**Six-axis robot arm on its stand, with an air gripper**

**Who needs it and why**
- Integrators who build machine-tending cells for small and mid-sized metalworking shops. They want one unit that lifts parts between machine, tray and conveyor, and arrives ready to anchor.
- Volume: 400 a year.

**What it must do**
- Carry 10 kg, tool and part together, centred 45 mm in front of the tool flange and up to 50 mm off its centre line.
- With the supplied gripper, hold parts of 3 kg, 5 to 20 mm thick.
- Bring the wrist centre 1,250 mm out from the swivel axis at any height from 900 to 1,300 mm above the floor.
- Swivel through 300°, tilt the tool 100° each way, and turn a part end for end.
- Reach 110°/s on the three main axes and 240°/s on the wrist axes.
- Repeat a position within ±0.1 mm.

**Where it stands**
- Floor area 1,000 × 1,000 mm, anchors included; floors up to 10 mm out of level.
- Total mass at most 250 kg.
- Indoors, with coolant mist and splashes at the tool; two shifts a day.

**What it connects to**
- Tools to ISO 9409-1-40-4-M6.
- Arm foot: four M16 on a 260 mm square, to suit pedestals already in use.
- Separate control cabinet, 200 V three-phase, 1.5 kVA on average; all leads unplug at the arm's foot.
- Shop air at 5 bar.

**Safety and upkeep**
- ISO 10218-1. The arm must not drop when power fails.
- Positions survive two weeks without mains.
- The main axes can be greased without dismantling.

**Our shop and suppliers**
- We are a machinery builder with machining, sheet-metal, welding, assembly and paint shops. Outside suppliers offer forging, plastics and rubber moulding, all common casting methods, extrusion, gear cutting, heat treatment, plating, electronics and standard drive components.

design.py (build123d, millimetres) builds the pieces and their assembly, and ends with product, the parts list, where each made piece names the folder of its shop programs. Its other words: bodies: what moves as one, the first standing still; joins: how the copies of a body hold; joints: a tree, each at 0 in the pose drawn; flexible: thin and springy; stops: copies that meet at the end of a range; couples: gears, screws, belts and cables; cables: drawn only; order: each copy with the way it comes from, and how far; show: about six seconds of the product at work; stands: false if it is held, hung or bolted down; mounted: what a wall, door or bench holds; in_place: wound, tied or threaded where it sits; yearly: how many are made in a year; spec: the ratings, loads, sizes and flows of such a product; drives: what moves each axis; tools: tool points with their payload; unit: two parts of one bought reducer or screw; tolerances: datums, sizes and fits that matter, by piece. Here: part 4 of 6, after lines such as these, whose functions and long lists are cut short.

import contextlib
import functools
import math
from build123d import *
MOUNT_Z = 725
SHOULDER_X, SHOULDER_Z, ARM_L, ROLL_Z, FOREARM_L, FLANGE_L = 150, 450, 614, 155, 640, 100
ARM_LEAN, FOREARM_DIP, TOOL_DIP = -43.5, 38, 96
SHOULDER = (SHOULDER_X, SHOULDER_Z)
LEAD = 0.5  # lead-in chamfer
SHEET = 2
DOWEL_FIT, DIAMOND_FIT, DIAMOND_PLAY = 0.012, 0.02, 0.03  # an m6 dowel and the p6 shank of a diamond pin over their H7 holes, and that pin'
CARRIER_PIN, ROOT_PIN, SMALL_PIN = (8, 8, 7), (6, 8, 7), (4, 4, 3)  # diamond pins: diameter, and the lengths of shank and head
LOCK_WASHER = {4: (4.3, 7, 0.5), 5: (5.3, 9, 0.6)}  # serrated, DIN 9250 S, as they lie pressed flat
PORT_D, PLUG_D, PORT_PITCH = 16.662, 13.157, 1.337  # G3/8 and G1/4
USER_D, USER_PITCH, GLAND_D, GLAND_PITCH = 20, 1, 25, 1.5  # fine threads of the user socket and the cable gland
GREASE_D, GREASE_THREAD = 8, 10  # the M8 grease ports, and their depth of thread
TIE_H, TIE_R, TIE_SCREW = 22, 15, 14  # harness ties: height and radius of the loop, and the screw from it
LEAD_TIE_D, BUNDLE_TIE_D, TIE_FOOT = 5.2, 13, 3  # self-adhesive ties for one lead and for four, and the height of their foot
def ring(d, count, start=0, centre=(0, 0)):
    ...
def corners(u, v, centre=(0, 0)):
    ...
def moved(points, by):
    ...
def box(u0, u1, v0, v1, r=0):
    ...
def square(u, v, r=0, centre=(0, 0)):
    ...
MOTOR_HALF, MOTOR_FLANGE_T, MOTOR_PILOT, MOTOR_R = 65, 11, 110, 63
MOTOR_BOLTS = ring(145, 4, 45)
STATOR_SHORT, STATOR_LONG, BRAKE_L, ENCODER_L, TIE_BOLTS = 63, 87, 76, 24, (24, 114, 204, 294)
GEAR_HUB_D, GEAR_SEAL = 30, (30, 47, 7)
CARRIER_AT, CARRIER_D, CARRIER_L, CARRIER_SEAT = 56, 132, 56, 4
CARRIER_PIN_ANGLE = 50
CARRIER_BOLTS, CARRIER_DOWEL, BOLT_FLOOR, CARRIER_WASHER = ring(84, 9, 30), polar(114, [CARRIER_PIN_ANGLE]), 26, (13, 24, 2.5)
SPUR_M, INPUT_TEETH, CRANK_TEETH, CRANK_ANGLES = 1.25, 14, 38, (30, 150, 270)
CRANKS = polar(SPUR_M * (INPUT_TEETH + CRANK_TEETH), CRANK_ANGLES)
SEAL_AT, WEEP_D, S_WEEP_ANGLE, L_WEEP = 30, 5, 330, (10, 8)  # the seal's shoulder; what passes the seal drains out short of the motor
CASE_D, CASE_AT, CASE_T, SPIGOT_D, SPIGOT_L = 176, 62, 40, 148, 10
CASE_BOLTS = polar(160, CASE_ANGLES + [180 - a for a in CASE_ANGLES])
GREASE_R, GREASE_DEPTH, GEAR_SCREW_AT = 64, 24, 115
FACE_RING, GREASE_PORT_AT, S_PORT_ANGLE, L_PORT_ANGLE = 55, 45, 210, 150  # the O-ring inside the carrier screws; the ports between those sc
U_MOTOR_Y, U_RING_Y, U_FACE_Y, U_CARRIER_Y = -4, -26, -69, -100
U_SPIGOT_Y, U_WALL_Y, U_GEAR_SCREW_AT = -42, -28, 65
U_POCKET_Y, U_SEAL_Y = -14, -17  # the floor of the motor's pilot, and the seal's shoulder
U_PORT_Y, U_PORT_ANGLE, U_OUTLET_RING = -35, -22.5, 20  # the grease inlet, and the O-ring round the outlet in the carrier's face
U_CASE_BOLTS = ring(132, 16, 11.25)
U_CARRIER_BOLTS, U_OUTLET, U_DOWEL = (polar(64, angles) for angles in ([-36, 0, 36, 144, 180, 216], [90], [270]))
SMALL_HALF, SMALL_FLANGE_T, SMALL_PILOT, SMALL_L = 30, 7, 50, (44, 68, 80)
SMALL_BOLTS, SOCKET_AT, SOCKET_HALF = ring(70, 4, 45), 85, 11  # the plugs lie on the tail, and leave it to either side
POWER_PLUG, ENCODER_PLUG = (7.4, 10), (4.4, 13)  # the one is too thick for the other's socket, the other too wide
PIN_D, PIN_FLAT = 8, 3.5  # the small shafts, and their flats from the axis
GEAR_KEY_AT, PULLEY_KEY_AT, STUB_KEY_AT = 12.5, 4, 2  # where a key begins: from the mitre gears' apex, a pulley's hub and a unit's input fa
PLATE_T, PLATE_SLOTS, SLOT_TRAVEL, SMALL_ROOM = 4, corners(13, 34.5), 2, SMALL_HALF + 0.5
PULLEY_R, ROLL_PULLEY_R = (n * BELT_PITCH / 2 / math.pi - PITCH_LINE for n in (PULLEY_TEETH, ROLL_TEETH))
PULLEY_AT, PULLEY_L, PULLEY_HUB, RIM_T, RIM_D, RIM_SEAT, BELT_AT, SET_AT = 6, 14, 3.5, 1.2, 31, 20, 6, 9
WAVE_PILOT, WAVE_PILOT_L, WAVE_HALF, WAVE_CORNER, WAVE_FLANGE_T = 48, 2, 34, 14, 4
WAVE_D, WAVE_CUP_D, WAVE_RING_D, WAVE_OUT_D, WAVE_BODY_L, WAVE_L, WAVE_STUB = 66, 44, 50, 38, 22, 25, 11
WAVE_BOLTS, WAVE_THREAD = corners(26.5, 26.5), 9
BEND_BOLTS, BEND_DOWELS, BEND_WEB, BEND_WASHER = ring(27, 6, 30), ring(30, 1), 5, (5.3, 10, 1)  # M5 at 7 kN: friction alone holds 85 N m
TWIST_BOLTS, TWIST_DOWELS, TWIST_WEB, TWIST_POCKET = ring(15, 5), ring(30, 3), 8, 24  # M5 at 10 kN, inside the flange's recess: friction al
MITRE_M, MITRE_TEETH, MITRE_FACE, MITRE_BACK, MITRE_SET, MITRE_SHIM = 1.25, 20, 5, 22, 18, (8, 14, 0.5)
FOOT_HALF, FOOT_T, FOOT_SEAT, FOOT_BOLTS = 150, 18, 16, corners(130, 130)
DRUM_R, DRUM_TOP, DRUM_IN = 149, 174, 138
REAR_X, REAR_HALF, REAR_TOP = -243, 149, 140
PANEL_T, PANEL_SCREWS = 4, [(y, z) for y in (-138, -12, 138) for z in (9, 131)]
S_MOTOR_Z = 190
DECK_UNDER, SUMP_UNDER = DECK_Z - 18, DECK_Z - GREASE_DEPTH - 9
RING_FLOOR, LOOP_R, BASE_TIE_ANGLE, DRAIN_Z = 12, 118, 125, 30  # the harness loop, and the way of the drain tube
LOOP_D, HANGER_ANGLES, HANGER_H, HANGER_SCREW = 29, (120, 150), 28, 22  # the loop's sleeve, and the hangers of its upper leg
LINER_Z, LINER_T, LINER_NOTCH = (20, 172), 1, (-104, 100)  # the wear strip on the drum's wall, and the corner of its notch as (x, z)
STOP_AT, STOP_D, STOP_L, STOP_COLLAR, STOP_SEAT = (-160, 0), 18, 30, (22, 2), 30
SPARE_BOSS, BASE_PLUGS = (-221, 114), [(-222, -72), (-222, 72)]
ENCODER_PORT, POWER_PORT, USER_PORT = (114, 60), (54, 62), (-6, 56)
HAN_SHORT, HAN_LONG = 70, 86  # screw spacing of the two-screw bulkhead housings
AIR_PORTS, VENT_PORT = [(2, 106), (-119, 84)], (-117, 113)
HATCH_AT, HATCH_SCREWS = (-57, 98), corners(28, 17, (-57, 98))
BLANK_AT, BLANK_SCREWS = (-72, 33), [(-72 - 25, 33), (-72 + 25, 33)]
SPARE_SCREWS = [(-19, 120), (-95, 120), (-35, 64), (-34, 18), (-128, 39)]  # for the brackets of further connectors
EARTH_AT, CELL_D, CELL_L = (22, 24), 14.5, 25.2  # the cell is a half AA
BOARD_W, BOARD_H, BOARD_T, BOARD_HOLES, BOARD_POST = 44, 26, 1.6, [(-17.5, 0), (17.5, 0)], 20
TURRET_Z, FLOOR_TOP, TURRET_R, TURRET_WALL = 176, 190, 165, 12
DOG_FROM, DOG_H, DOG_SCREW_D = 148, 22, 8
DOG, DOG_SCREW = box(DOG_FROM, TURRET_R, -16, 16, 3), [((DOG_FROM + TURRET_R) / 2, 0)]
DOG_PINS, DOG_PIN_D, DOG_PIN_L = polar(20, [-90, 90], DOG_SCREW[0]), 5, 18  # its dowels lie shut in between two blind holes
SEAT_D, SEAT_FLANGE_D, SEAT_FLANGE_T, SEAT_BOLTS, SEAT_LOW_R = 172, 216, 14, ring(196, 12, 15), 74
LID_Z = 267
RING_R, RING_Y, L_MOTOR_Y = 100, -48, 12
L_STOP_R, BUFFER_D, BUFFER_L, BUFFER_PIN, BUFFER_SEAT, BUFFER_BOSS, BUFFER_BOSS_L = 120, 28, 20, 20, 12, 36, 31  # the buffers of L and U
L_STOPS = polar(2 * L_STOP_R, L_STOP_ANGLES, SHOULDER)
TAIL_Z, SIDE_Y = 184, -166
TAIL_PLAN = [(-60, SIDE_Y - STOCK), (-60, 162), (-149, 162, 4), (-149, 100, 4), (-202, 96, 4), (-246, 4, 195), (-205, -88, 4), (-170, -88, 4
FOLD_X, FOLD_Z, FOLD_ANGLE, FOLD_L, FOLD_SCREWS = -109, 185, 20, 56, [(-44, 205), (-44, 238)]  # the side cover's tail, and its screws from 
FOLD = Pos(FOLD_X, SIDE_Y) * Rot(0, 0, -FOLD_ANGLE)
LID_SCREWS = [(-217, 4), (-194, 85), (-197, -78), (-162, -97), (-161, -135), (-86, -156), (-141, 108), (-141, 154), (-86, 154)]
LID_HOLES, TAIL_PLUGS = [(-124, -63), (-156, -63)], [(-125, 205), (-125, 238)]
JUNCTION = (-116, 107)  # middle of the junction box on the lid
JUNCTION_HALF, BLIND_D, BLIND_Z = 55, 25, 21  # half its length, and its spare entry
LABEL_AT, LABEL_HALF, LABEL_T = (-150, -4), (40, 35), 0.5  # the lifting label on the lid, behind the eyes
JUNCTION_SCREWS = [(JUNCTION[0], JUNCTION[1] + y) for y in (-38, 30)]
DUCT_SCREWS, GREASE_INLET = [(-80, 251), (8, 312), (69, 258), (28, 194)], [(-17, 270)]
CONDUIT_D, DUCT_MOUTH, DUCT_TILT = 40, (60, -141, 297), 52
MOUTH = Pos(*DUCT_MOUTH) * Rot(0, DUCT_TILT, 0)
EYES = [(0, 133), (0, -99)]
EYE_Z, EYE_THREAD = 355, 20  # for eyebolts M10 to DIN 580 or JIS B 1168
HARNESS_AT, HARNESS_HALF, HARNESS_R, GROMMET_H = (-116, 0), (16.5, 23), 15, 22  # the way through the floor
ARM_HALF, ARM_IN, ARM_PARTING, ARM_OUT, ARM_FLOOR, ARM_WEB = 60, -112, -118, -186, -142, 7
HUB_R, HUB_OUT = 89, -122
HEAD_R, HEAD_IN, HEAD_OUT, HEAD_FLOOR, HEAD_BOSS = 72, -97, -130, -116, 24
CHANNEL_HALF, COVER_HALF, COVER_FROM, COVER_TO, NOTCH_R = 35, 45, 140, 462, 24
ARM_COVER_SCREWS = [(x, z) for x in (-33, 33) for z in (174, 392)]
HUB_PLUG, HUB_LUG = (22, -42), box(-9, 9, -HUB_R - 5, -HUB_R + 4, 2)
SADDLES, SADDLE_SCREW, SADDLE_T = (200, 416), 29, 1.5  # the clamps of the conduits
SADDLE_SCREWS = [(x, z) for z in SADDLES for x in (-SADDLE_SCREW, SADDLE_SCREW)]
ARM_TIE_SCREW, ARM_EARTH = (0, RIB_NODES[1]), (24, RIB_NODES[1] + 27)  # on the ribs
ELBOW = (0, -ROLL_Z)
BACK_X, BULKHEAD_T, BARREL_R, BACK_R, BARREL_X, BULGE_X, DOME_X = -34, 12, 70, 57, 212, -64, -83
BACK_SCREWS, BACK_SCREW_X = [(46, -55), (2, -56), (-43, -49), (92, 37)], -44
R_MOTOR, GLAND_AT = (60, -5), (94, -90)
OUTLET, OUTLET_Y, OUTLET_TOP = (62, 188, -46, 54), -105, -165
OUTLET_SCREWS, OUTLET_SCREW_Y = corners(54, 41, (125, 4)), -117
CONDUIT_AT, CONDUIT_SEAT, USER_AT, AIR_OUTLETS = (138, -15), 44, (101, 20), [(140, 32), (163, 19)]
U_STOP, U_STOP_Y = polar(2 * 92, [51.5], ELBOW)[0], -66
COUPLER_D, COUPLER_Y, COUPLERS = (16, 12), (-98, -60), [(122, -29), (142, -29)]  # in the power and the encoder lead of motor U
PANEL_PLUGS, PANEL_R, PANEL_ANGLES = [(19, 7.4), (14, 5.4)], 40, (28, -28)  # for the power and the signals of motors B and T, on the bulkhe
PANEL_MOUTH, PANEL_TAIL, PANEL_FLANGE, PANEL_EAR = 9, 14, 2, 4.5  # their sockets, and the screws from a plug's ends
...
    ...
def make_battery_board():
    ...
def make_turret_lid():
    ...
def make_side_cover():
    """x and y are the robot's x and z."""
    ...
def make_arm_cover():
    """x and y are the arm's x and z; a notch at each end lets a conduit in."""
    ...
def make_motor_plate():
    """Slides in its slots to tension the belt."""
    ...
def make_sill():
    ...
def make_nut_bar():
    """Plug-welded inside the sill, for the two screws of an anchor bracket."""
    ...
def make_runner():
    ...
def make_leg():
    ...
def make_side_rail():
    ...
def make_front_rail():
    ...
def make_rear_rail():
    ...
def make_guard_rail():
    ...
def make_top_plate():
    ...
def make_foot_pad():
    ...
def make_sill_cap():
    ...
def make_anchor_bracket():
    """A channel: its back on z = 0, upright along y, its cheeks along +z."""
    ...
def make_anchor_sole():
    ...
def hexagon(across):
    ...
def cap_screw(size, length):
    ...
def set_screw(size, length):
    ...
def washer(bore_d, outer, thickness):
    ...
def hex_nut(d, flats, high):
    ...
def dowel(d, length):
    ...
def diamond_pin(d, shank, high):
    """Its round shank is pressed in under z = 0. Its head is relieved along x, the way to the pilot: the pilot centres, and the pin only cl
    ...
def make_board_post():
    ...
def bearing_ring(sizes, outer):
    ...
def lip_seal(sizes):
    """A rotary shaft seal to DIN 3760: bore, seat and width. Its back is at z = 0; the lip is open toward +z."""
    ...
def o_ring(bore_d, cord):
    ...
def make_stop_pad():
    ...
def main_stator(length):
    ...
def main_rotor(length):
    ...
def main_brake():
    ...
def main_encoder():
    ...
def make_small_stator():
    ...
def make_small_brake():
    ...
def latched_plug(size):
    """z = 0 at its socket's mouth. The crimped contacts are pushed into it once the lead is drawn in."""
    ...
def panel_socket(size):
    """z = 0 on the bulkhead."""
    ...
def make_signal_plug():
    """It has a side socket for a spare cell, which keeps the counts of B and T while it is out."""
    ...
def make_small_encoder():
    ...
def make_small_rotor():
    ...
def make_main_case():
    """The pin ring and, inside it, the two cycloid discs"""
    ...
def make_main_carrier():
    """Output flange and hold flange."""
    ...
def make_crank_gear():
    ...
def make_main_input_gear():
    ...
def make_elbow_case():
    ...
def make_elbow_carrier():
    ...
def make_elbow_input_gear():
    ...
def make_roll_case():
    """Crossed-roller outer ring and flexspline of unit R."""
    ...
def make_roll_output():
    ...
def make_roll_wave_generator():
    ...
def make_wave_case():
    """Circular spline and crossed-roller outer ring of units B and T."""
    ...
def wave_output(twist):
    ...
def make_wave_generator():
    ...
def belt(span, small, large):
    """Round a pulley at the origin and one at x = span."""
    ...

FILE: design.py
# ---- Bought pieces: connectors, fittings and the tool. z = 0 on the face that carries them.
@piece
def han_connector(spacing, inserts, columns):
    """Each insert has two rows of contacts."""
    h, step = spacing / 2, 15 / columns
    rows = [10 * (k - (inserts - 1) / 2) for k in range(inserts)]
    with BuildPart() as housing:
        boss("z", 0, 4, [(-15, 6 - h, 3), (0, -h - 8, 5), (15, 6 - h, 3), (15, h - 6, 3), (0, h + 8, 5), (-15, h - 6, 3)])
        boss("z", 4, 24, square(14.5, h - 4, 5))
        boss("z", 0, -14, square(11, h - 7, 2))
        boss("z", 24, 12, square(11.5, h - 7, 3), mode=CUT)
        with together(Mode.ADD):
            for y in rows:
                boss("z", 12, 22, square(8.5, 4.7, 1, (0, y)))
        drilled(spots("+z", 22, [(step * (k - (columns - 1) / 2), y + dy) for y in rows for dy in (-2.2, 2.2) for k in range(columns)]), step / 2, 6)
        barrel("x", -19, 19, 4, [(0, 8)])  # pins for the hood's latch
        screw_holes(spots("+z", 4, han_screws((0, 0), spacing)), 3, 4)
    return housing.part


@piece
def make_user_socket():
    with BuildPart() as socket:
        boss("z", 0, 3, square(17, 17, 4))
        turned("z", [(0, -12), (12, -12), (12, 0), (14.5, 0), (14.5, 18), (12.5, 18), (12.5, 8), (0, 8)])
        barrel("z", 8, 15, 1.6, ring(18, 11) + ring(9, 5) + [(0, 0)])
        screw_holes(spots("+z", 3, corners(13, 13)), 3, 3)
    return socket.part


@piece
def air_fitting(length):
    with BuildPart() as fitting:
        boss("z", 0, length * 0.6, hexagon(19))
        barrel("z", length * 0.6, length, 17, edge=1)
        barrel("z", 0, -7, PORT_D)
        barrel("z", -7, length, 8, mode=CUT)
        barrel("z", length - 9, length, PLUG_D, mode=CUT)
    return fitting.part


@piece
def make_fitting_plug():
    with BuildPart() as plug:
        turned("z", [(0, -8), (PLUG_D / 2 - 0.8, -8), (PLUG_D / 2, -7.2), (PLUG_D / 2, 0), (8.5, 0), (8.5, 3, 1), (0, 3)])
        boss("z", 3, -3, hexagon(6), mode=CUT)
    return plug.part


@piece
def make_user_plug():
    with BuildPart() as plug:
        turned("z", [(0, -7), (USER_D / 2, -7), (USER_D / 2, 0), (16, 0), (16, 12), (18, 12), (18, 34, 2), (PLUG_NECK / 2, 36), (PLUG_NECK / 2, 56), (17, 56), (17, 66, 2), (10, 68), (9, 76), (0, 76)])
    return plug.part


@piece
def make_conduit_grommet():
    r = CONDUIT_D / 2
    with BuildPart() as grommet:
        turned("z", [(r, -10), (r + 5, -10), (r + 5, -6.8), (r + 0.9, -6.8), (r + 0.9, 0.5), (r + 5, 0.5), (r + 5, 4, 2), (r, 5)])
    return grommet.part


@piece
def make_cable_gland():
    with BuildPart() as gland:
        boss("z", 0, 5, hexagon(28))
        barrel("z", 5, 16, 27, edge=4)
        barrel("z", 0, -6, GLAND_D)
        barrel("z", -6, 16, 13, mode=CUT)
    return gland.part


@piece
def lead_coupler(d):
    """Plug and socket with their bayonet ring, in their clip, which stands toward +y."""
    length, r = COUPLER_Y[1] - COUPLER_Y[0], d / 2
    with BuildPart() as coupler:
        turned("z", [(0, 0), (r - 2.5, 0), (r - 1, 6), (r - 1, 14), (r, 14), (r, length - 14), (r - 1, length - 14), (r - 1, length - 6), (r - 2.5, length), (0, length)])
        boss("y", r - 3, COUPLERS[0][1] - OUTLET[2] - 7, box(2 - r, r - 2, 7, 27, 1))
    return coupler.part


@piece
def make_root_grip():
    """Slit, so that it goes round the four leads of motors B and T."""
    with BuildPart() as grip:
        turned("z", tube(ROOT_BORE + 0.6, 12, 0, GRIP_L, 1))
    return grip.part


@piece
def make_conduit_saddle():
    """Its rib sits in a groove of the conduit, which runs along y."""
    r, t = CONDUIT_D / 2, SADDLE_T
    with BuildPart() as saddle:
        boss("y", -7, 7, [(-r - t, 0), (r + t, 0), (r + t, TIE_H + r + t, r + t), (-r - t, TIE_H + r + t, r + t)])
        boss("z", 0, t, square(SADDLE_SCREW + 4.5, 7, 2))
        boss("y", -8, 8, [(-r, -1), (r, -1), (r, TIE_H + r, r), (-r, TIE_H + r, r)], mode=CUT)
        screw_holes(spots("+z", t, [(-SADDLE_SCREW, 0), (SADDLE_SCREW, 0)]), 4, t)
    return saddle.part


@piece
def make_edge_trim():
    """Lines a notch of the arm's cover, which lies toward +y."""
    with BuildPart() as trim:
        turned("z", [(NOTCH_R - 1.5, -1, 1), (NOTCH_R + 4, -1), (NOTCH_R + 4, 0.1), (NOTCH_R, 0.1), (NOTCH_R, SHEET - 0.1), (NOTCH_R + 4, SHEET - 0.1), (NOTCH_R + 4, SHEET + 1), (NOTCH_R - 1.5, SHEET + 1, 1)])
        boss("z", -2, SHEET + 2, box(-40, 40, -40, 0), mode=CUT)
    return trim.part


@piece
def make_sleeve_tie():
    """Round the hose bar and the sleeve; x and y are the housing's y and z."""
    with BuildPart() as tie:
        with BuildSketch():
            with Locations(SLEEVE_AT):
                Circle(SLEEVE_D / 2)
            with Locations(((BAR_FROM + BAR_TO) / 2, TOP_Z + VALVE_PLATE_T + BAR_T / 2)):
                Rectangle(BAR_TO - BAR_FROM, BAR_T)
            hull = make_hull()
            offset(amount=1.2)
            add(hull, mode=CUT)
        extrude(amount=4.8)
    return tie.part


@piece
def make_lifting_label():
    with BuildPart() as label:
        plate(square(*LABEL_HALF, 3), LABEL_T)
    return label.part


@piece
def make_blind_plug():
    with BuildPart() as plug:
        turned("z", [(0, -5), (BLIND_D / 2 - 1, -5), (BLIND_D / 2, -4), (BLIND_D / 2, 0), (16, 0), (16, 7, 2), (0, 7)])
    return plug.part


@piece
def cable_band(d):
    """A cable tie drawn round a sleeve or a plug, with its head toward +x."""
    with BuildPart() as band:
        barrel("z", -2.4, 2.4, d + 2.4)
        boss("z", -3.5, 3.5, box(d / 2 + 0.3, d / 2 + 5, -3, 3, 1))
        barrel("z", -4, 4, d, mode=CUT)
    return band.part


@piece
def make_junction_box():
    with BuildPart() as case:
        boss("z", 0, 40, square(20, JUNCTION_HALF, 2), 0, 2)
        boss("z", 5, 38, square(18, JUNCTION_HALF - 2, 1), mode=CUT)
        barrel("y", -JUNCTION_HALF + 3, -JUNCTION_HALF - 1, BLIND_D, [(0, BLIND_Z)], mode=CUT)
        drilled(spots("-z", 0, moved(JUNCTION_SCREWS, (-JUNCTION[0], -JUNCTION[1]))), 4, 5)
        barrel("z", 0, 5, 24, mode=CUT)
    return case.part


@piece
def make_cell_clip():
    """Open toward +y."""
    r = CELL_D / 2
    with BuildPart() as clip:
        boss("z", 0, 2, square(8, 8, 1))
        barrel("x", -6, 6, CELL_D + 2.6, [(0, r + 2)])
        barrel("x", -9, 9, CELL_D, [(0, r + 2)], mode=CUT)
        boss("x", -7, 7, box(0, 10, 2.6, CELL_D + 1.4), mode=CUT)
    return clip.part


@piece
def make_cell():
    with BuildPart() as cell:
        turned("z", [(0, 0), (CELL_D / 2, 0), (CELL_D / 2, CELL_L - 1.2), (2.5, CELL_L - 1.2), (2.5, CELL_L), (0, CELL_L)])
    return cell.part


@piece
def harness_tie(r):
    """A cable tie on its screwed mount."""
    with BuildPart() as tie:
        boss("z", 0, TIE_H - r + 0.5, square(6, 8, 1))
        boss("z", 0, 3, box(0, TIE_SCREW + 5, -5, 5, 3))
        barrel("x", -2.4, 2.4, 2 * r + 2.6, [(0, TIE_H)])
        barrel("x", -7, 7, 2 * r, [(0, TIE_H)], mode=CUT)
        screw_holes(spots("+z", 3, [(TIE_SCREW, 0)]), 4, 3)
    return tie.part


@piece
def make_loop_hanger():
    """A clamp on a stand-off, for the upper leg of the swivel's loop, which runs along x."""
    with BuildPart() as hanger:
        boss("z", 0, 3, box(-6, 6, -4, HANGER_SCREW + 5, 3))
        boss("z", 0, HANGER_H - LOOP_D / 2 + 1, square(6, 4, 1))
        barrel("x", -6, 6, LOOP_D + 3, [(0, HANGER_H)])
        barrel("x", -7, 7, LOOP_D, [(0, HANGER_H)], mode=CUT)
        screw_holes(spots("+z", 3, [(0, HANGER_SCREW)]), 4, 3)
    return hanger.part


@piece
def make_drum_liner():
    """The moving part of the harness loop slides on it. It bridges the top of the opening to the rear box."""
    wall = [(DRUM_IN - (z - RING_FLOOR) / (DRUM_TOP + 5 - RING_FLOOR), z) for z in LINER_Z]
    with BuildPart() as liner:
        turned("z", wall + [(r - LINER_T, z) for r, z in wall[::-1]])
        boss("y", -DRUM_R, DRUM_R, box(-DRUM_R, LINER_NOTCH[0], 0, LINER_NOTCH[1], 10), mode=CUT)
        boss("z", 0, DRUM_TOP, box(-0.5, 0.5, -DRUM_R, 0), mode=CUT)
    return liner.part


@piece
def lead_tie(d):
    """A cable tie on its self-adhesive mount."""
    with BuildPart() as tie:
        boss("z", 0, 1.5, square(5, 5, 1))
        boss("z", 0, TIE_FOOT + 0.3, square(3, 2.5))
        barrel("x", -1.25, 1.25, d + 2, [(0, TIE_FOOT + d / 2)])
        barrel("x", -4, 4, d, [(0, TIE_FOOT + d / 2)], mode=CUT)
    return tie.part


@piece
def make_earth_lug():
    """A ring terminal on its toothed washer."""
    with BuildPart() as lug:
        barrel("z", 0, 2, 8.5)
        boss("z", 1, 2, box(0, 10, -2, 2))
        barrel("x", 8, 16, 4.5, [(0, 3)])
        barrel("z", 0, 2, 4.3, mode=CUT)
    return lug.part


@piece
def make_grease_inlet():
    with BuildPart() as inlet:
        turned("z", [(1.5, -14), (2.5, -14), (3, -13.5), (3, 0), (5, 0), (5, 6), (4.2, 7), (0, 7), (0, 4), (1.5, 4)])
    return inlet.part


@piece
def make_grease_fitting():
    with BuildPart() as fitting:
        boss("z", 0.5, 10, hexagon(12))
        barrel("z", -7, 0.5, GREASE_D)
        barrel("z", -7, 10, 4, mode=CUT)
    return fitting.part


@piece
def make_conduit_sleeve():
    with BuildPart() as sleeve:
        turned("z", tube(CONDUIT_SEAT + 0.5, CONDUIT_D, 0, 18, LEAD))
    return sleeve.part


@piece
def make_harness_grommet():
    """Lines the cast edge where the harness comes up through the turret's floor."""
    def inset(by):
        return square(HARNESS_HALF[0] - by, HARNESS_HALF[1] - by, HARNESS_R - by)

    with BuildPart() as grommet:
        boss("z", 0, GROMMET_H, inset(0.05))
        boss("z", 0, GROMMET_H, inset(1.55), mode=CUT)
    return grommet.part


@piece
def make_edge_bush():
    r = GUARD_BORE / 2
    with BuildPart() as bush:
        turned("z", [(r - 0.7, 6), (r - 0.7, -1.5, 1), (r + 1, -1.5), (r + 1, 0), (r + 0.02, 0), (r + 0.02, 5.5), (r - 0.3, 6)])
    return bush.part


@piece
def make_valve():
    with BuildPart() as valve:
        boss("z", 0, 26, square(11, 27, 2), 0, 1)
        for way in (1, -1):
            boss("y", way * 27, way * 50, box(-9, 9, 7, 27, 2), 0, 2)
        barrel("z", 26, 32, 10, [(0, -10), (0, 10)], 0, 1.5)
        barrel("x", 10, 19, 10, [VALVE_PORT], 0, 1.5)
        screw_holes(spots("+z", 26, moved(VALVE_SCREWS, (-VALVE_X, 0))), 4, 26)
    return valve.part


@piece
def make_gripper_body():
    with BuildPart() as body:
        boss("z", BLOCK_X, RAIL_X, square(29, 19, 2))
        boss("z", RAIL_X, RAIL_END, square(46, 14, 1))
        boss("z", RAIL_END - 16, RAIL_END - 10, square(JAW_OUT + 2, PINION_R + 4.6), mode=CUT)  # room for racks and pinion
        barrel("z", RAIL_END - 22, RAIL_END - 16, 4.05, mode=CUT)
        for way in (1, -1):
            boss("z", RAIL_END - 10, RAIL_END - 4, box(way * (JAW_IN - 8 - JAW_STROKE), way * (JAW_OUT + 8), -10.05, 10.05), mode=CUT)  # the jaws' T-slots
            boss("z", RAIL_END - 4, RAIL_END, box(way * (JAW_IN - 8 - JAW_STROKE), way * (JAW_OUT + 8), -6.05, 6.05), mode=CUT)
            for x in (-GRIPPER_SWITCH, GRIPPER_SWITCH):
                boss("z", BLOCK_X, RAIL_X, square(1.5, 2, 0, (x, way * 19)), mode=CUT)  # grooves for the switches
        barrel("y", 18, 25, 8, [(-GRIPPER_PORT, RAIL_X - 9), (GRIPPER_PORT, RAIL_X - 9)], 0, 1)  # push-in fittings
        for x in (-GRIPPER_SWITCH, GRIPPER_SWITCH):
            boss("z", RAIL_X - 26, RAIL_X - 2, square(1.5, 2, 0, (x, 18.5)))  # the switches
        drilled(spots("-z", BLOCK_X, GRIPPER_BOLTS), 6, 13)
        drilled(spots("-z", BLOCK_X, TOOL_PINS), 4, TOOL_PIN_IN)
        for facing, y in (("+y", 19), ("-y", -19)):
            drilled(spots(facing, y, corners(21, 9, (0, BLOCK_X + 20))), 4.2, 6)  # for side mounting
    return body.part


@piece
def make_gripper_jaw():
    with BuildPart() as jaw:
        boss("z", RAIL_END - 9.95, RAIL_END - 4.05, box(JAW_IN - 8, JAW_OUT + 8, -10, 10))
        boss("z", RAIL_END - 5, RAIL_END + 2, box(JAW_IN - 8, JAW_OUT + 8, -6, 6))
        boss("z", RAIL_END + 2, JAW_END, box(JAW_IN, JAW_OUT, -JAW_HALF, JAW_HALF))
        boss("z", RAIL_END - 15.9, RAIL_END - 10.1, box(-3, JAW_OUT, PINION_R, PINION_R + 4.5))  # its rack
        boss("z", RAIL_END - 12, RAIL_END - 9, box(JAW_IN - 6, JAW_OUT, PINION_R, PINION_R + 4.5))
        drilled(spots("+x", JAW_OUT, [(0, x) for x, _ in JAW_SCREWS]), 4, JAW_OUT - JAW_IN)
    return jaw.part


@piece
def make_gripper_pinion():
    with BuildPart() as pinion:
        turned("z", [(0, RAIL_END - 21.95), (2, RAIL_END - 21.95), (2, RAIL_END - 15.95), (PINION_R - 0.05, RAIL_END - 15.95), (PINION_R - 0.05, RAIL_END - 10.05), (0, RAIL_END - 10.05)])
    return pinion.part


@piece
def make_levelling_foot():
    top = MOUNT_Z + SILL_Z + FOOT_PAD_T + 26
    with BuildPart() as foot:
        turned("z", [(0, 0), (30, 0), (30, 5), (14, 15), (8, 16), (8, top - 1), (7, top), (0, top)])
        boss("z", 17, 27, hexagon(22))
    return foot.part


@piece
def make_tread_plate():
    """Its outer corners, at +y, are cut to clear the foot pads."""
    end, half = TREAD_L / 2, (TREAD_TO - TREAD_FROM) / 2
    with BuildPart() as tread:
        boss("z", 0, TREAD_T, [(-end, -half), (end, -half), (end, half - TREAD_CUT), (end - TREAD_CUT, half), (TREAD_CUT - end, half), (-end, half - TREAD_CUT)])
        with BuildPart(mode=Mode.PRIVATE) as lozenge:
            boss("z", 0, 1.2, [(-14, 0), (0, -3.2), (14, 0), (0, 3.2)])
        add([Pos(25 * i, 25 * j, TREAD_T) * Rot(0, 0, 45 * (-1) ** (i + j)) * lozenge.part for i in range(-8, 9) for j in range(-3, 4) if abs(i) < 8 or j < 3])
    return tread.part


@piece
def make_cable_duct():
    w = DUCT_W / 2
    with BuildPart() as duct:
        boss("z", DUCT_FROM, DUCT_TO, box(-w, w, -DUCT_W, 0, 1))
        boss("z", DUCT_FROM, DUCT_TO, box(2 - w, w - 2, 2 - DUCT_W, -2), mode=CUT)
        add([Solid.make_box(DUCT_W + 2, DUCT_W - 12, 9, Plane((-w - 1, 6 - DUCT_W, z))) for z in range(DUCT_FROM + 6, DUCT_TO - 10, 20)], mode=CUT)
    return duct.part


@piece
def make_regulator():
    """On the rear rail; x is its port axis, y up."""
    with BuildPart() as body:
        boss("z", 0, 2, box(-34, 34, -8, 34, 4))
        boss("z", 2, 50, box(-19, 19, 2, 42, 4), 0, 3)
        barrel("z", 50, 54, 28, [(0, 22)], 0, 1)  # gauge
        barrel("y", 42, 54, 32, [(0, 28)], 0, 3)
        barrel("y", 2, -14, 38, [(0, 28)], 0, 3)
        barrel("y", -14, -42, 30, [(0, 28)], 3, 3)
        barrel("x", -44, 44, 13, [(30, 28)])
        barrel("y", 37, 8, 12, [(-40, 28), (40, 28)], 0, 2)
        screw_holes(spots("+z", 2, [(y - REGULATOR_Y, 0) for y, _ in REGULATOR_SCREWS]), 4, 2)
    return body.part


# ---- Frames of the links, in the parking pose
S = Pos(0, 0, MOUNT_Z)
L = S * Pos(SHOULDER_X, 0, SHOULDER_Z) * Rot(0, ARM_LEAN, 0)
R = L * Pos(0, 0, ARM_L) * Rot(0, FOREARM_DIP - ARM_LEAN, 0) * Pos(0, 0, ROLL_Z)
B = R * Pos(FOREARM_L, 0, 0) * Rot(0, TOOL_DIP - FOREARM_DIP, 0)


def on(frame, facing, at, points=((0, 0),), spin=0):
    return [frame * place for place in spots(facing, at, points, spin)]


def up(places, z, points=((0, 0),), facing="+z"):
    return [at for place in places for at in on(place, facing, z, points)]


def lying(origin, along, face):
    return S * Plane(origin, along, face).location


def on_flat(place, z, flat_at, length):
    return on(place, "+x", flat_at + length, [(0, z)])[0]


SIDES = (1, -1)
SILL_MID, RAIL_MID, RAIL_Y = SILL_Z - TUBE_H / 2, -TOP_T - TUBE_W / 2, (STAND_W - TUBE_H) / 2
SILLS = [S * Pos(STAND_X + way * STAND_L / 2, 0, SILL_MID) * Rot(0, 0, -90 * way) for way in SIDES]
BRACKETS = [lying((STAND_X + way * (STAND_L + TUBE_W) / 2, side * BRACKET_Y, SOLE_T - MOUNT_Z), (0, way, 0), (way, 0, 0)) for way in SIDES for side in SIDES]
BRACKET_WASHERS = up(BRACKETS, BRACKET_T, [(x, SILL_MID + MOUNT_Z - SOLE_T) for x in (-BRACKET_BOLT, BRACKET_BOLT)])
REAR_FACE = STAND_X - STAND_L / 2
PANEL_X = REAR_X - PANEL_T
S_DRIVE, L_DRIVE, U_DRIVE = on(S, "+z", S_MOTOR_Z)[0], on(S, "+y", L_MOTOR_Y, [SHOULDER])[0], on(R, "+y", U_MOTOR_Y, [ELBOW])[0]
S_SPIN, L_SPIN = 90, 180
S_MOTOR, L_MOTOR, U_MOTOR = S_DRIVE * Rot(0, 0, S_SPIN), L_DRIVE * Rot(0, 0, L_SPIN), U_DRIVE * Rot(0, 0, 90)
CRANK_GEARS = [drive * Pos(*at) * Rot(0, 0, a + 180 + (INPUT_TEETH * (a - spin) + 180) / CRANK_TEETH) for drive, spin in ((S_DRIVE, S_SPIN), (L_DRIVE, L_SPIN)) for a, at in zip(CRANK_ANGLES, CRANKS)]
CARRIER_WASHERS = up([S_DRIVE, L_DRIVE], -BOLT_FLOOR, CARRIER_BOLTS)
BUFFERS = on(S, "-y", RING_Y, L_STOPS) + on(R, "-y", U_STOP_Y, [U_STOP])
L_CASE, U_CARRIER = on(L, "+y", L_MOTOR_Y, spin=180)[0], on(L, "+y", U_MOTOR_Y, [(0, ARM_L)])[0]
WRIST_MOTORS = on(R, "+x", BACK_X, [R_MOTOR]) + on(R, "-y", LEDGE_Y, [(B_MOTOR_X, 0)]) + on(R, "+y", -LEDGE_Y, [(T_MOTOR_X, 0)])
MOTOR_PLATES = [at * Rot(180, 0, 0) for at in WRIST_MOTORS]
ROLL, ROLL_INPUT, TOOL = on(R, "+x", 0)[0], on(R, "+x", 0, spin=180)[0], on(B, "+x", 0)[0]
B_UNIT, B_OUTPUT, T_UNIT = on(R, "+y", B_UNIT_Y, [(FOREARM_L, 0)])[0], on(B, "+y", B_UNIT_Y)[0], on(B, "-x", T_UNIT_X)[0]
TWIST = on(B, "+x", 0, spin=90)[0]  # its set screws look toward the air plug
SLEEVE, CROSS = on(B, "-y", 0)[0], on(B, "-y", 0, spin=180 / MITRE_TEETH)[0]
PULLEYS = up(MOTOR_PLATES, PULLEY_AT) + on(R, "+y", LEDGE_Y + PULLEY_AT, [(FOREARM_L, 0)]) + up([CROSS], -SLEEVE_OUT)
ROLL_PULLEY = on(R, "-x", BACK_X - PULLEY_AT, spin=180)[0]
SHAFT_KEYS = up([CROSS, TWIST], GEAR_KEY_AT) + up([CROSS], PULLEY_KEY_AT - SLEEVE_OUT)
BEND_WASHERS, ROOT_WASHERS = on(B, "-y", B_UNIT_Y - WAVE_L - BEND_WEB, BEND_BOLTS), on(R, "+x", ROOT_PAD_X, ROOT_BOLTS)
FORK_COVERS = [R * Pos(FORK_MIDDLE, way * FORK_HALF, 0) * Rot(90 - 90 * way, 0, 0) for way in SIDES]
FINGERS = [B, B * Rot(180, 0, 0)]
HATCH_POSTS = moved(BOARD_HOLES, HATCH_AT)
VALVE_Z = TOP_Z + VALVE_PLATE_T
CELL_CLIP = on(S, "+x", PANEL_X, [HATCH_AT])[0]
TIES = [S * BASE_TIE, S * TAIL_TIE, on(L, "-y", ARM_FLOOR, [ARM_TIE_SCREW], 90)[0] * Pos(-TIE_SCREW, 0)]
EARTHS = on(S, "+x", REAR_X, [EARTH_AT]) + on(L, "-y", ARM_FLOOR, [ARM_EARTH], -90)
PLUGS = [S * L_PORT, R * U_PORT]
BULKHEAD_SOCKETS = [R * at for at in PANEL_SOCKETS]
BUNDLE_TIE = on(R, "+x", OUTLET[0] + 7, [BUNDLE_TIE_AT])[0]
LEAD_TIES = (on(R, "-x", R_UNIT_X - 18, [(0, -TIE_FACE_R), (0, TIE_FACE_R)]) + [R * Rot(angle, 0, 0) * spots("-y", TIE_PAD_R, [(TIE_PAD_X, 0)], 180)[0] for angle in TIE_PAD_ANGLES]
             + on(R, "+z", -ROOM_HALF, FORK_TIES) + on(R, "-z", ROOM_HALF, FORK_TIES))
CARRIER_PINS = [on(drive, "-z", -CARRIER_AT, CARRIER_DOWEL, -CARRIER_PIN_ANGLE)[0] for drive in (S_DRIVE, L_DRIVE)] + on(L, "+y", U_CARRIER_Y, moved(U_DOWEL, (0, ARM_L)), 90)

LOCKED = {  # screws that clamp less than their diameter, each on a lock washer. name: size, length, seats
    "Regulator": (4, 8, on(S, "-x", REAR_FACE - 2, REGULATOR_SCREWS)),
    "Saddle": (4, 8, on(L, "-y", ARM_FLOOR - SADDLE_T, SADDLE_SCREWS)),
    "Lid": (5, 10, on(S, "+z", LID_Z + SHEET, LID_SCREWS)),
    "Junction": (4, 8, on(S, "-z", LID_Z, JUNCTION_SCREWS)),
    "Side cover": (5, 10, on(S, "-y", SIDE_Y - SHEET, DUCT_SCREWS)),
    "Fold": (5, 10, on(S * FOLD, "-y", -SHEET, FOLD_SCREWS)),
    "Arm cover": (5, 10, on(L, "-y", ARM_OUT - SHEET, ARM_COVER_SCREWS)),
    "Tool plate": (5, 12, on(B, "+x", ADAPTER_X + 4, ADAPTER_BOLTS)),
}
SCREWS = {  # name: size, length, places
    **{f"{name} screw": (size, length, up(seats, LOCK_WASHER[size][2])) for name, (size, length, seats) in LOCKED.items()},
    "Bracket screw": (8, 20, up(BRACKET_WASHERS, 1.6)),
    "Foot screw": (16, 35, on(S, "+z", FOOT_SEAT + 3, FOOT_BOLTS)),
    "Base plug": (6, 8, on(S, "+z", REAR_TOP, BASE_PLUGS)),
    "Swivel case screw": (6, 30, on(S, "-z", DECK_UNDER, CASE_BOLTS)),
    "Panel screw": (5, 10, on(S, "-x", PANEL_X, PANEL_SCREWS)),
    "Connector screw": (3, 8, on(S, "-x", PANEL_X - 4, han_screws(ENCODER_PORT, HAN_SHORT) + han_screws(POWER_PORT, HAN_LONG))),
    "Socket screw": (3, 6, on(S, "-x", PANEL_X - 3, corners(13, 13, USER_PORT)) + on(S, "-x", PANEL_X, SPARE_SCREWS)),
    "Hatch screw": (4, 6, on(S, "-x", PANEL_X - SHEET, HATCH_SCREWS + BLANK_SCREWS)),
    "Board screw": (3, 6, on(S, "-x", PANEL_X - SHEET, HATCH_POSTS) + on(S, "+x", PANEL_X + BOARD_POST + BOARD_T, HATCH_POSTS)),
    "Earth screw": (4, 6, up(EARTHS[:1], 2)),
    "Bonding screw": (4, 8, up(EARTHS[1:], 2)),
    "Tie screw": (4, 8, up([*TIES, B * TOOL_TIE], 3, [(TIE_SCREW, 0)])),
    "Hanger screw": (4, 8, up([S * at for at in HANGERS], 3, [(0, HANGER_SCREW)])),
    "Coupler screw": (3, 8, up([R * at for at in PANEL_EARS], PANEL_FLANGE)),
    "Carrier screw": (12, 50, up(CARRIER_WASHERS, CARRIER_WASHER[2])),
    "Motor base screw": (8, 30, on(S, "-z", TURRET_Z - SEAT_FLANGE_T, SEAT_BOLTS)),
    "Dog screw": (DOG_SCREW_D, 35, on(S, "-z", TURRET_Z - DOG_H, DOG_SCREW)),
    "Tail plug": (5, 8, on(S, "+y", TAIL_PLAN[1][1], TAIL_PLUGS)),
    "Motor screw": (8, 25, up([S_MOTOR, L_MOTOR, U_MOTOR], MOTOR_FLANGE_T, MOTOR_BOLTS)),
    "Input gear screw": (6, 90, up([S_MOTOR, L_MOTOR], -GEAR_SCREW_AT, facing="-z")),
    "Elbow gear screw": (6, 40, up([U_MOTOR], -U_GEAR_SCREW_AT, facing="-z")),
    "Stop pad screw": (12, 50, up(BUFFERS, BUFFER_L)),
    "Eye plug": (10, 12, on(S, "+z", EYE_Z, EYES)),
    "Hub screw": (6, 45, on(L, "-y", HUB_OUT, CASE_BOLTS)),
    "Head screw": (10, 30, on(L, "-y", HEAD_FLOOR, moved(U_CARRIER_BOLTS, (0, ARM_L)))),
    "Head plug": (6, 8, on(L, "-y", HEAD_FLOOR, moved(U_OUTLET, (0, ARM_L)))),
    "Grease plug": (6, 8, on(L, "-y", HUB_OUT, [HUB_PLUG]) + on(B, "+z", PLUG_Z, [WRIST_PLUG]) + on(B, "+z", AIR_PLUG_Z, [AIR_PLUG])),
    "Elbow case screw": (6, 25, on(R, "-y", U_FACE_Y, moved(U_CASE_BOLTS, ELBOW))),
    "Roll unit screw": (5, 20, on(R, "+x", R_UNIT_X + R_FLANGE_T, R_BOLTS)),
    "Rear cover screw": (4, 16, on(R, "-x", BACK_SCREW_X, BACK_SCREWS)),
    "Outlet screw": (5, 20, on(R, "-y", OUTLET_SCREW_Y, OUTLET_SCREWS)),
    "Wrist motor screw": (4, 12, up(WRIST_MOTORS, SMALL_FLANGE_T, SMALL_BOLTS)),
    "Motor plate screw": (4, 10, up(MOTOR_PLATES, PLATE_T, PLATE_SLOTS)),
    "Root screw": (6, 30, up(ROOT_WASHERS, ROOT_WASHER[2])),
    "Bend unit screw": (4, 10, up([B_UNIT], -WAVE_PILOT_L, WAVE_BOLTS)),
    "Fork cover screw": (4, 12, [at for cover in FORK_COVERS for at in on(cover, "+y", FORK_SCREW_T, moved(FORK_SCREWS, (-FORK_MIDDLE, 0)))]),
    "Bend output screw": (5, 12, up(BEND_WASHERS, BEND_WASHER[2])),
    "Sleeve screw": (3, 20, up([SLEEVE], -SLEEVE_OUT, SLEEVE_BOLTS)),
    "Retainer screw": (3, 8, on(B, "+x", RETAINER_X + RETAINER[2], RETAINER_BOLTS)),
    "Nose cap screw": (4, 35, on(B, "+x", CAP_SCREW_X, WAVE_BOLTS)),
    "Flange screw": (5, 16, on(B, "+x", FLANGE_BACK + TWIST_WEB, TWIST_BOLTS)),  # class 12.9
    "Adapter screw": (6, 20, on(B, "+x", ADAPTER_SEAT, FLANGE_BOLTS)),
    "Tool block screw": (4, 35, on(B, "+x", BLOCK_X - 8, BLOCK_BOLTS)),
    "Gripper screw": (6, 20, on(B, "-x", BLOCK_X - 10, GRIPPER_BOLTS)),
    "Finger screw": (4, 12, [at for finger in FINGERS for at in on(finger, "+y", JAW_OUT + 5, JAW_SCREWS)]),
    "Pad screw": (4, 10, [at for finger in FINGERS for at in on(finger, "-y", PAD_OUT - PAD_SEAT, PAD_SCREWS)]),
    "Valve plate screw": (6, 20, on(R, "+z", VALVE_Z, TOP_SCREWS)),
    "Valve screw": (4, 35, on(R, "+z", VALVE_Z + 26, VALVE_SCREWS)),
    "Hose bar screw": (5, 20, on(R, "+z", VALVE_Z + BAR_T, BAR_SCREWS)),
}


def screws(name):
    size, length, places = SCREWS[name]
    return [at * cap_screw(size, length) for at in places]


def lock_washers(name):
    size, _, seats = LOCKED[name]
    return [at * washer(*LOCK_WASHER[size]) for at in seats]


if __name__ == "__main__":
    assembly = Compound(children=[
        *[at * make_sill() for at in SILLS],  # Sill
        *[S * Pos(STAND_X, side * y, SILL_MID) * make_runner() for y in RUNNER_YS for side in SIDES],  # Runner
        *[at * make_sill_cap() for sill in SILLS for way in SIDES for at in on(sill, "+x" if way > 0 else "-x", way * SILL_L / 2)],  # Sill cap
        *[at * make_nut_bar() for at in up(SILLS, TUBE_W / 2 - TUBE_WALL, [(way * BRACKET_Y, 0) for way in SIDES], "-y")],  # Nut bar
        *[lying((STAND_X + way * RUNNER_L / 2, side * RAIL_Y, SILL_Z + LEG_L / 2), (0, 0, 1), (0, 1, 0)) * make_leg() for way in SIDES for side in SIDES],  # Leg
        *[lying((STAND_X, side * RAIL_Y, RAIL_MID), (1, 0, 0), (0, side, 0)) * make_side_rail() for side in SIDES],  # Side rail
        lying((REAR_FACE + STAND_L - TUBE_H / 2, 0, RAIL_MID), (0, 1, 0), (1, 0, 0)) * make_front_rail(),  # Front rail-1
        lying((REAR_FACE + TUBE_H / 2, 0, RAIL_MID), (0, -1, 0), (-1, 0, 0)) * make_rear_rail(),  # Rear rail-1
        S * Pos(0, 0, -TOP_T) * make_top_plate(),  # Top plate-1
        *[lying((STAND_X, side * GUARD_Y, SILL_Z + GUARD_W), (-side, 0, 0), (0, 0, -1)) * make_guard_rail() for side in SIDES],  # Guard rail
        *[S * Pos(STAND_X, side * (TREAD_FROM + TREAD_TO) / 2, SILL_Z) * Rot(0, 0, 90 - 90 * side) * make_tread_plate() for side in SIDES],  # Tread plate
        *[at * make_foot_pad() for at in on(S, "+z", SILL_Z, FEET)],  # Foot pad
        *[Pos(x, y, 0) * make_levelling_foot() for x, y in FEET],  # Levelling foot
        *[at * hex_nut(16, 24, 14.8) for at in on(S, "+z", SILL_Z + FOOT_PAD_T, FEET)],  # Lock nut
        *[at * make_anchor_bracket() for at in BRACKETS],  # Anchor bracket
        *[at * Plane((0, -SOLE_T, 0), (0, 0, 1), (0, 1, 0)).location * make_anchor_sole() for at in BRACKETS],  # Anchor sole
        *[at * washer(8.4, 16, 1.6) for at in BRACKET_WASHERS],  # Bracket washer
        S * Pos(REAR_FACE + DUCT_W / 2 + TUBE_R, STAND_W / 2 - TUBE_H, 0) * make_cable_duct(),  # Cable duct-1
        lying((REAR_FACE, REGULATOR_Y, REGULATOR_SCREWS[0][1]), (0, -1, 0), (-1, 0, 0)) * make_regulator(),  # Air regulator-1
        S * make_base(),  # Base-1
        *[at * washer(17, 30, 3) for at in on(S, "+z", FOOT_SEAT, FOOT_BOLTS)],  # Foot washer
        on(S, "+z", REAR_TOP + 1, [STOP_AT])[0] * make_stop_pin(),  # Swivel stop-1
        on(S, "+x", PANEL_X)[0] * make_connector_plate(),  # Connector plate-1
        on(S, "-x", PANEL_X, [ENCODER_PORT])[0] * han_connector(HAN_SHORT, 4, 5),  # Encoder connector-1
        on(S, "-x", PANEL_X, [POWER_PORT])[0] * han_connector(HAN_LONG, 6, 3),  # Power connector-1
        on(S, "-x", PANEL_X, [USER_PORT])[0] * make_user_socket(),  # User socket-1
        *[at * air_fitting(30) for at in on(S, "-x", PANEL_X, AIR_PORTS)],  # Air inlet
        *[at * air_fitting(20) for at in on(S, "-x", PANEL_X, [VENT_PORT]) + on(S, "-z", SUMP_UNDER)],  # Drain fitting
        *[at * make_fitting_plug() for at in on(S, "-x", PANEL_X - 20, [VENT_PORT]) + on(R, "-y", OUTLET_TOP - 20, AIR_OUTLETS[1:])],  # Fitting plug
        *[at * harness_tie(TIE_R) for at in TIES],  # Harness tie
        *[S * at * make_loop_hanger() for at in HANGERS],  # Loop hanger
        S * make_drum_liner(),  # Drum liner-1
        *[at * make_earth_lug() for at in EARTHS],  # Earth lug
        on(S, "+x", PANEL_X - SHEET)[0] * make_battery_cover(),  # Battery cover-1
        on(S, "+x", PANEL_X - SHEET)[0] * make_blank_cover(),  # Blank cover-1
        *[at * make_board_post() for at in on(S, "+x", PANEL_X, HATCH_POSTS)],  # Board post
        on(S, "+x", PANEL_X + BOARD_POST, [HATCH_AT])[0] * make_battery_board(),  # Battery board-1
        CELL_CLIP * make_cell_clip(),  # Cell clip-1
        on(CELL_CLIP, "+x", -CELL_L / 2, [(0, CELL_D / 2 + 2)])[0] * make_cell(),  # Encoder cell-1
        *[at * make_main_case() for at in (S_DRIVE, L_CASE)],  # Main reducer case
        *[at * make_main_carrier() for at in (S_DRIVE, L_DRIVE)],  # Main reducer carrier
        *[at * make_crank_gear() for at in CRANK_GEARS],  # Crank gear
        *[at * washer(*CARRIER_WASHER) for at in CARRIER_WASHERS],  # Carrier washer
        *[at * make_main_input_gear() for at in (S_MOTOR, L_MOTOR)],  # Main input gear
        *[at * o_ring(145, 2) for at in up([S_DRIVE, L_CASE], -CASE_AT - CASE_T - 4.4)],  # Main O-ring
        *[at * o_ring(FACE_RING, 2) for at in up([S_DRIVE, L_DRIVE], -CARRIER_AT - 0.55)],  # Face O-ring
        S_DRIVE * S_PORT * make_grease_fitting(),  # Grease fitting-1
        *[at * set_screw(GREASE_D, 6) for at in up(PLUGS, -1)],  # Port plug
        *[at * lip_seal(GEAR_SEAL) for at in up([S_DRIVE, L_DRIVE], -SEAL_AT, facing="-z") + on(R, "-y", U_SEAL_Y, [ELBOW])],  # Input seal
        *[at * diamond_pin(*CARRIER_PIN) for at in CARRIER_PINS],  # Carrier dowel
        S_DRIVE * make_motor_base(),  # Motor base-1
        S * make_turret(),  # Turret-1
        on(S, "+z", TURRET_Z)[0] * make_swivel_dog(),  # Swivel dog-1
        *[at * dowel(DOG_PIN_D + DOWEL_FIT, DOG_PIN_L) for at in on(S, "+z", TURRET_Z - DOG_PIN_L / 2, DOG_PINS)],  # Dog dowel
        on(S, "+z", LID_Z)[0] * make_turret_lid(),  # Turret lid-1
        on(S, "+z", LID_Z + SHEET, [JUNCTION])[0] * make_junction_box(),  # Junction box-1
        on(S, "-y", JUNCTION[1] - JUNCTION_HALF, [(JUNCTION[0], LID_Z + SHEET + BLIND_Z)])[0] * make_blind_plug(),  # Blind plug-1
        on(S, "+z", LID_Z + SHEET, [LABEL_AT])[0] * make_lifting_label(),  # Lifting label-1
        on(S, "-y", SIDE_Y)[0] * make_side_cover(),  # Side cover-1
        on(S, "-y", SIDE_Y - SHEET, GREASE_INLET)[0] * make_grease_inlet(),  # Grease inlet-1
        on(S, "+y", SIDE_Y, GREASE_INLET)[0] * hex_nut(6, 10, 5.2),  # Cover nut-1
        on(S, "+z", TURRET_Z, [HARNESS_AT])[0] * make_harness_grommet(),  # Harness grommet-1
        S * MOUTH * make_conduit_grommet(),  # Conduit grommet-1
        *[at * make_stop_pad() for at in BUFFERS],  # Stop pad
        *[at * make_stop_sleeve() for at in BUFFERS],  # Stop sleeve
        *[at * main_stator(STATOR_SHORT) for at in (S_MOTOR, U_MOTOR)],  # Main motor stator
        *[at * main_rotor(STATOR_SHORT) for at in (S_MOTOR, U_MOTOR)],  # Main motor rotor
        *[at * main_brake() for at in up([S_MOTOR, U_MOTOR], STATOR_SHORT)],  # Main motor brake
        *[at * main_encoder() for at in up([S_MOTOR, U_MOTOR], STATOR_SHORT + BRAKE_L)],  # Main motor encoder
        L_MOTOR * main_stator(STATOR_LONG),  # Shoulder motor stator-1
        L_MOTOR * main_rotor(STATOR_LONG),  # Shoulder motor rotor-1
        L_MOTOR * Pos(0, 0, STATOR_LONG) * main_brake(),  # Shoulder motor brake-1
        L_MOTOR * Pos(0, 0, STATOR_LONG + BRAKE_L) * main_encoder(),  # Shoulder motor encoder-1
        L * make_lower_arm(),  # Lower arm-1
        on(L, "-y", ARM_OUT)[0] * make_arm_cover(),  # Arm cover-1
        *[on(L, "-y", ARM_OUT, [(0, z)], turn)[0] * make_edge_trim() for z, turn in ((COVER_FROM, 0), (COVER_TO, 180))],  # Edge trim
        *[at * make_conduit_saddle() for at in on(L, "-y", ARM_FLOOR, [(0, z) for z in SADDLES])],  # Conduit saddle
        U_DRIVE * make_elbow_case(),  # Elbow reducer case-1
        U_CARRIER * make_elbow_carrier(),  # Elbow reducer carrier-1
        U_MOTOR * make_elbow_input_gear(),  # Elbow input gear-1
        on(R, "+y", U_SPIGOT_Y - 5.4, [ELBOW])[0] * o_ring(115, 2),  # Elbow O-ring-1
        on(L, "+y", U_CARRIER_Y + 0.55, moved(U_OUTLET, (0, ARM_L)))[0] * o_ring(U_OUTLET_RING, 2),  # Outlet O-ring-1
        R * make_elbow_housing(),  # Elbow housing-1
        on(R, "+y", U_MOTOR_Y - 2, [GLAND_AT])[0] * make_cable_gland(),  # Cable gland-1
        on(R, "+y", COUPLER_Y[0], COUPLERS)[0] * lead_coupler(COUPLER_D[0]),  # Lead coupler-1
        on(R, "+y", COUPLER_Y[0], COUPLERS)[1] * lead_coupler(COUPLER_D[1]),  # Encoder coupler-1
        BULKHEAD_SOCKETS[0] * panel_socket(PANEL_PLUGS[0]),  # Wrist power socket-1
        BULKHEAD_SOCKETS[0] * Pos(0, 0, PANEL_MOUTH) * latched_plug(PANEL_PLUGS[0]),  # Wrist power plug-1
        BULKHEAD_SOCKETS[1] * panel_socket(PANEL_PLUGS[1]),  # Wrist signal socket-1
        BULKHEAD_SOCKETS[1] * Pos(0, 0, PANEL_MOUTH) * make_signal_plug(),  # Wrist signal plug-1
        BUNDLE_TIE * lead_tie(BUNDLE_TIE_D),  # Bundle tie-1
        *[at * lead_tie(LEAD_TIE_D) for at in LEAD_TIES],  # Lead tie
        on(R, "+x", ROOT_FACE - GRIP_L - 1)[0] * make_root_grip(),  # Root grip-1
        R * make_rear_cover(),  # Rear cover-1
        R * make_outlet_cover(),  # Outlet cover-1
        on(R, "+y", OUTLET_TOP - 14, [CONDUIT_AT])[0] * make_conduit_sleeve(),  # Conduit sleeve-1
        on(R, "-y", OUTLET_TOP, [USER_AT])[0] * make_user_plug(),  # User plug-1
        on(R, "-y", OUTLET_TOP - PLUG_BAND, [USER_AT], 90)[0] * cable_band(PLUG_NECK),  # Plug band-1
        *[at * air_fitting(20) for at in on(R, "-y", OUTLET_TOP, AIR_OUTLETS)],  # Air outlet
        *[at * make_small_stator() for at in WRIST_MOTORS],  # Wrist motor stator
        *[at * make_small_rotor() for at in WRIST_MOTORS],  # Wrist motor rotor
        *[at * make_small_brake() for at in WRIST_MOTORS],  # Wrist motor brake

        *[at * make_small_encoder() for at in WRIST_MOTORS],  # Wrist motor encoder
        *[at * MOTOR_SOCKETS[0] * latched_plug(POWER_PLUG) for at in WRIST_MOTORS],  # Wrist motor plug
        *[at * MOTOR_SOCKETS[1] * latched_plug(ENCODER_PLUG) for at in WRIST_MOTORS],  # Encoder plug
        *[at * make_motor_plate() for at in MOTOR_PLATES],  # Motor plate
        *[at * make_pulley() for at in PULLEYS],  # Pulley
        *[at * make_pulley_rim() for at in up(PULLEYS, PULLEY_L - RIM_T)],  # Pulley rim
        *[on_flat(at, SET_AT, PIN_FLAT, 6) * set_screw(3, 6) for at in PULLEYS],  # Pulley set screw
        ROLL_PULLEY * make_roll_pulley(),  # Roll pulley-1
        on_flat(ROLL_PULLEY, R_PULLEY_SET, R_FLAT, 8) * set_screw(4, 8),  # Roll set screw-1
        PULLEYS[0] * Pos(0, 0, BELT_AT) * Rot(0, 0, math.degrees(math.atan2(R_MOTOR[1], -R_MOTOR[0]))) * belt(math.hypot(*R_MOTOR), PULLEY_R, ROLL_PULLEY_R),  # Roll belt-1
        PULLEYS[1] * Pos(0, 0, BELT_AT) * belt(FOREARM_L - B_MOTOR_X, PULLEY_R, PULLEY_R),  # Bend belt-1
        PULLEYS[2] * Pos(0, 0, BELT_AT) * belt(FOREARM_L - T_MOTOR_X, PULLEY_R, PULLEY_R),  # Twist belt-1
        ROLL_INPUT * make_roll_shaft(),  # Roll shaft-1
        ROLL * Pos(0, 0, R_BEARING_X) * bearing_ring(R_BEARING, False),  # Roll bearing inner-1
        ROLL * Pos(0, 0, R_BEARING_X) * bearing_ring(R_BEARING, True),  # Roll bearing outer-1
        ROLL * make_roll_case(),  # Roll reducer case-1
        ROLL * make_roll_output(),  # Roll reducer output-1
        ROLL_INPUT * make_roll_wave_generator(),  # Roll wave generator-1
        on_flat(ROLL_INPUT, R_SET_X, R_FLAT, 6) * set_screw(4, 6),  # Wave set screw-1
        on(R, "-x", BARREL_X - 1.5)[0] * lip_seal(R_SEAL),  # Roll seal-1
        ROLL * make_guard_tube(),  # Guard tube-1
        ROLL * Pos(0, 0, R_PULLEY_X) * bearing_ring(GUARD_BEARING, False),  # Guard bearing inner-1
        ROLL * Pos(0, 0, R_PULLEY_X) * bearing_ring(GUARD_BEARING, True),  # Guard bearing outer-1
        up([ROLL], R_PULLEY_X - 1)[0] * make_edge_bush(),  # Edge bush-1
        R * make_forearm(),  # Forearm-1
        on(R, "-x", ROOT_X + ROOT_SEAT, ROOT_DOWEL, 90)[0] * diamond_pin(*ROOT_PIN),  # Root dowel-1
        *[at * washer(*ROOT_WASHER) for at in ROOT_WASHERS],  # Root washer
        *[at * make_fork_cover() for at in FORK_COVERS],  # Fork cover
        B_UNIT * make_wave_case(),  # Bend reducer case-1
        B_OUTPUT * wave_output(False),  # Bend reducer output-1
        B_UNIT * make_wave_generator(),  # Bend wave generator-1
        T_UNIT * make_wave_case(),  # Wrist reducer case-1
        T_UNIT * wave_output(True),  # Wrist reducer output-1
        T_UNIT * Rot(0, 0, -90) * make_wave_generator(),  # Wrist wave generator-1
        B * make_wrist_body(),  # Wrist body-1
        *[at * washer(*BEND_WASHER) for at in BEND_WASHERS],  # Bend washer
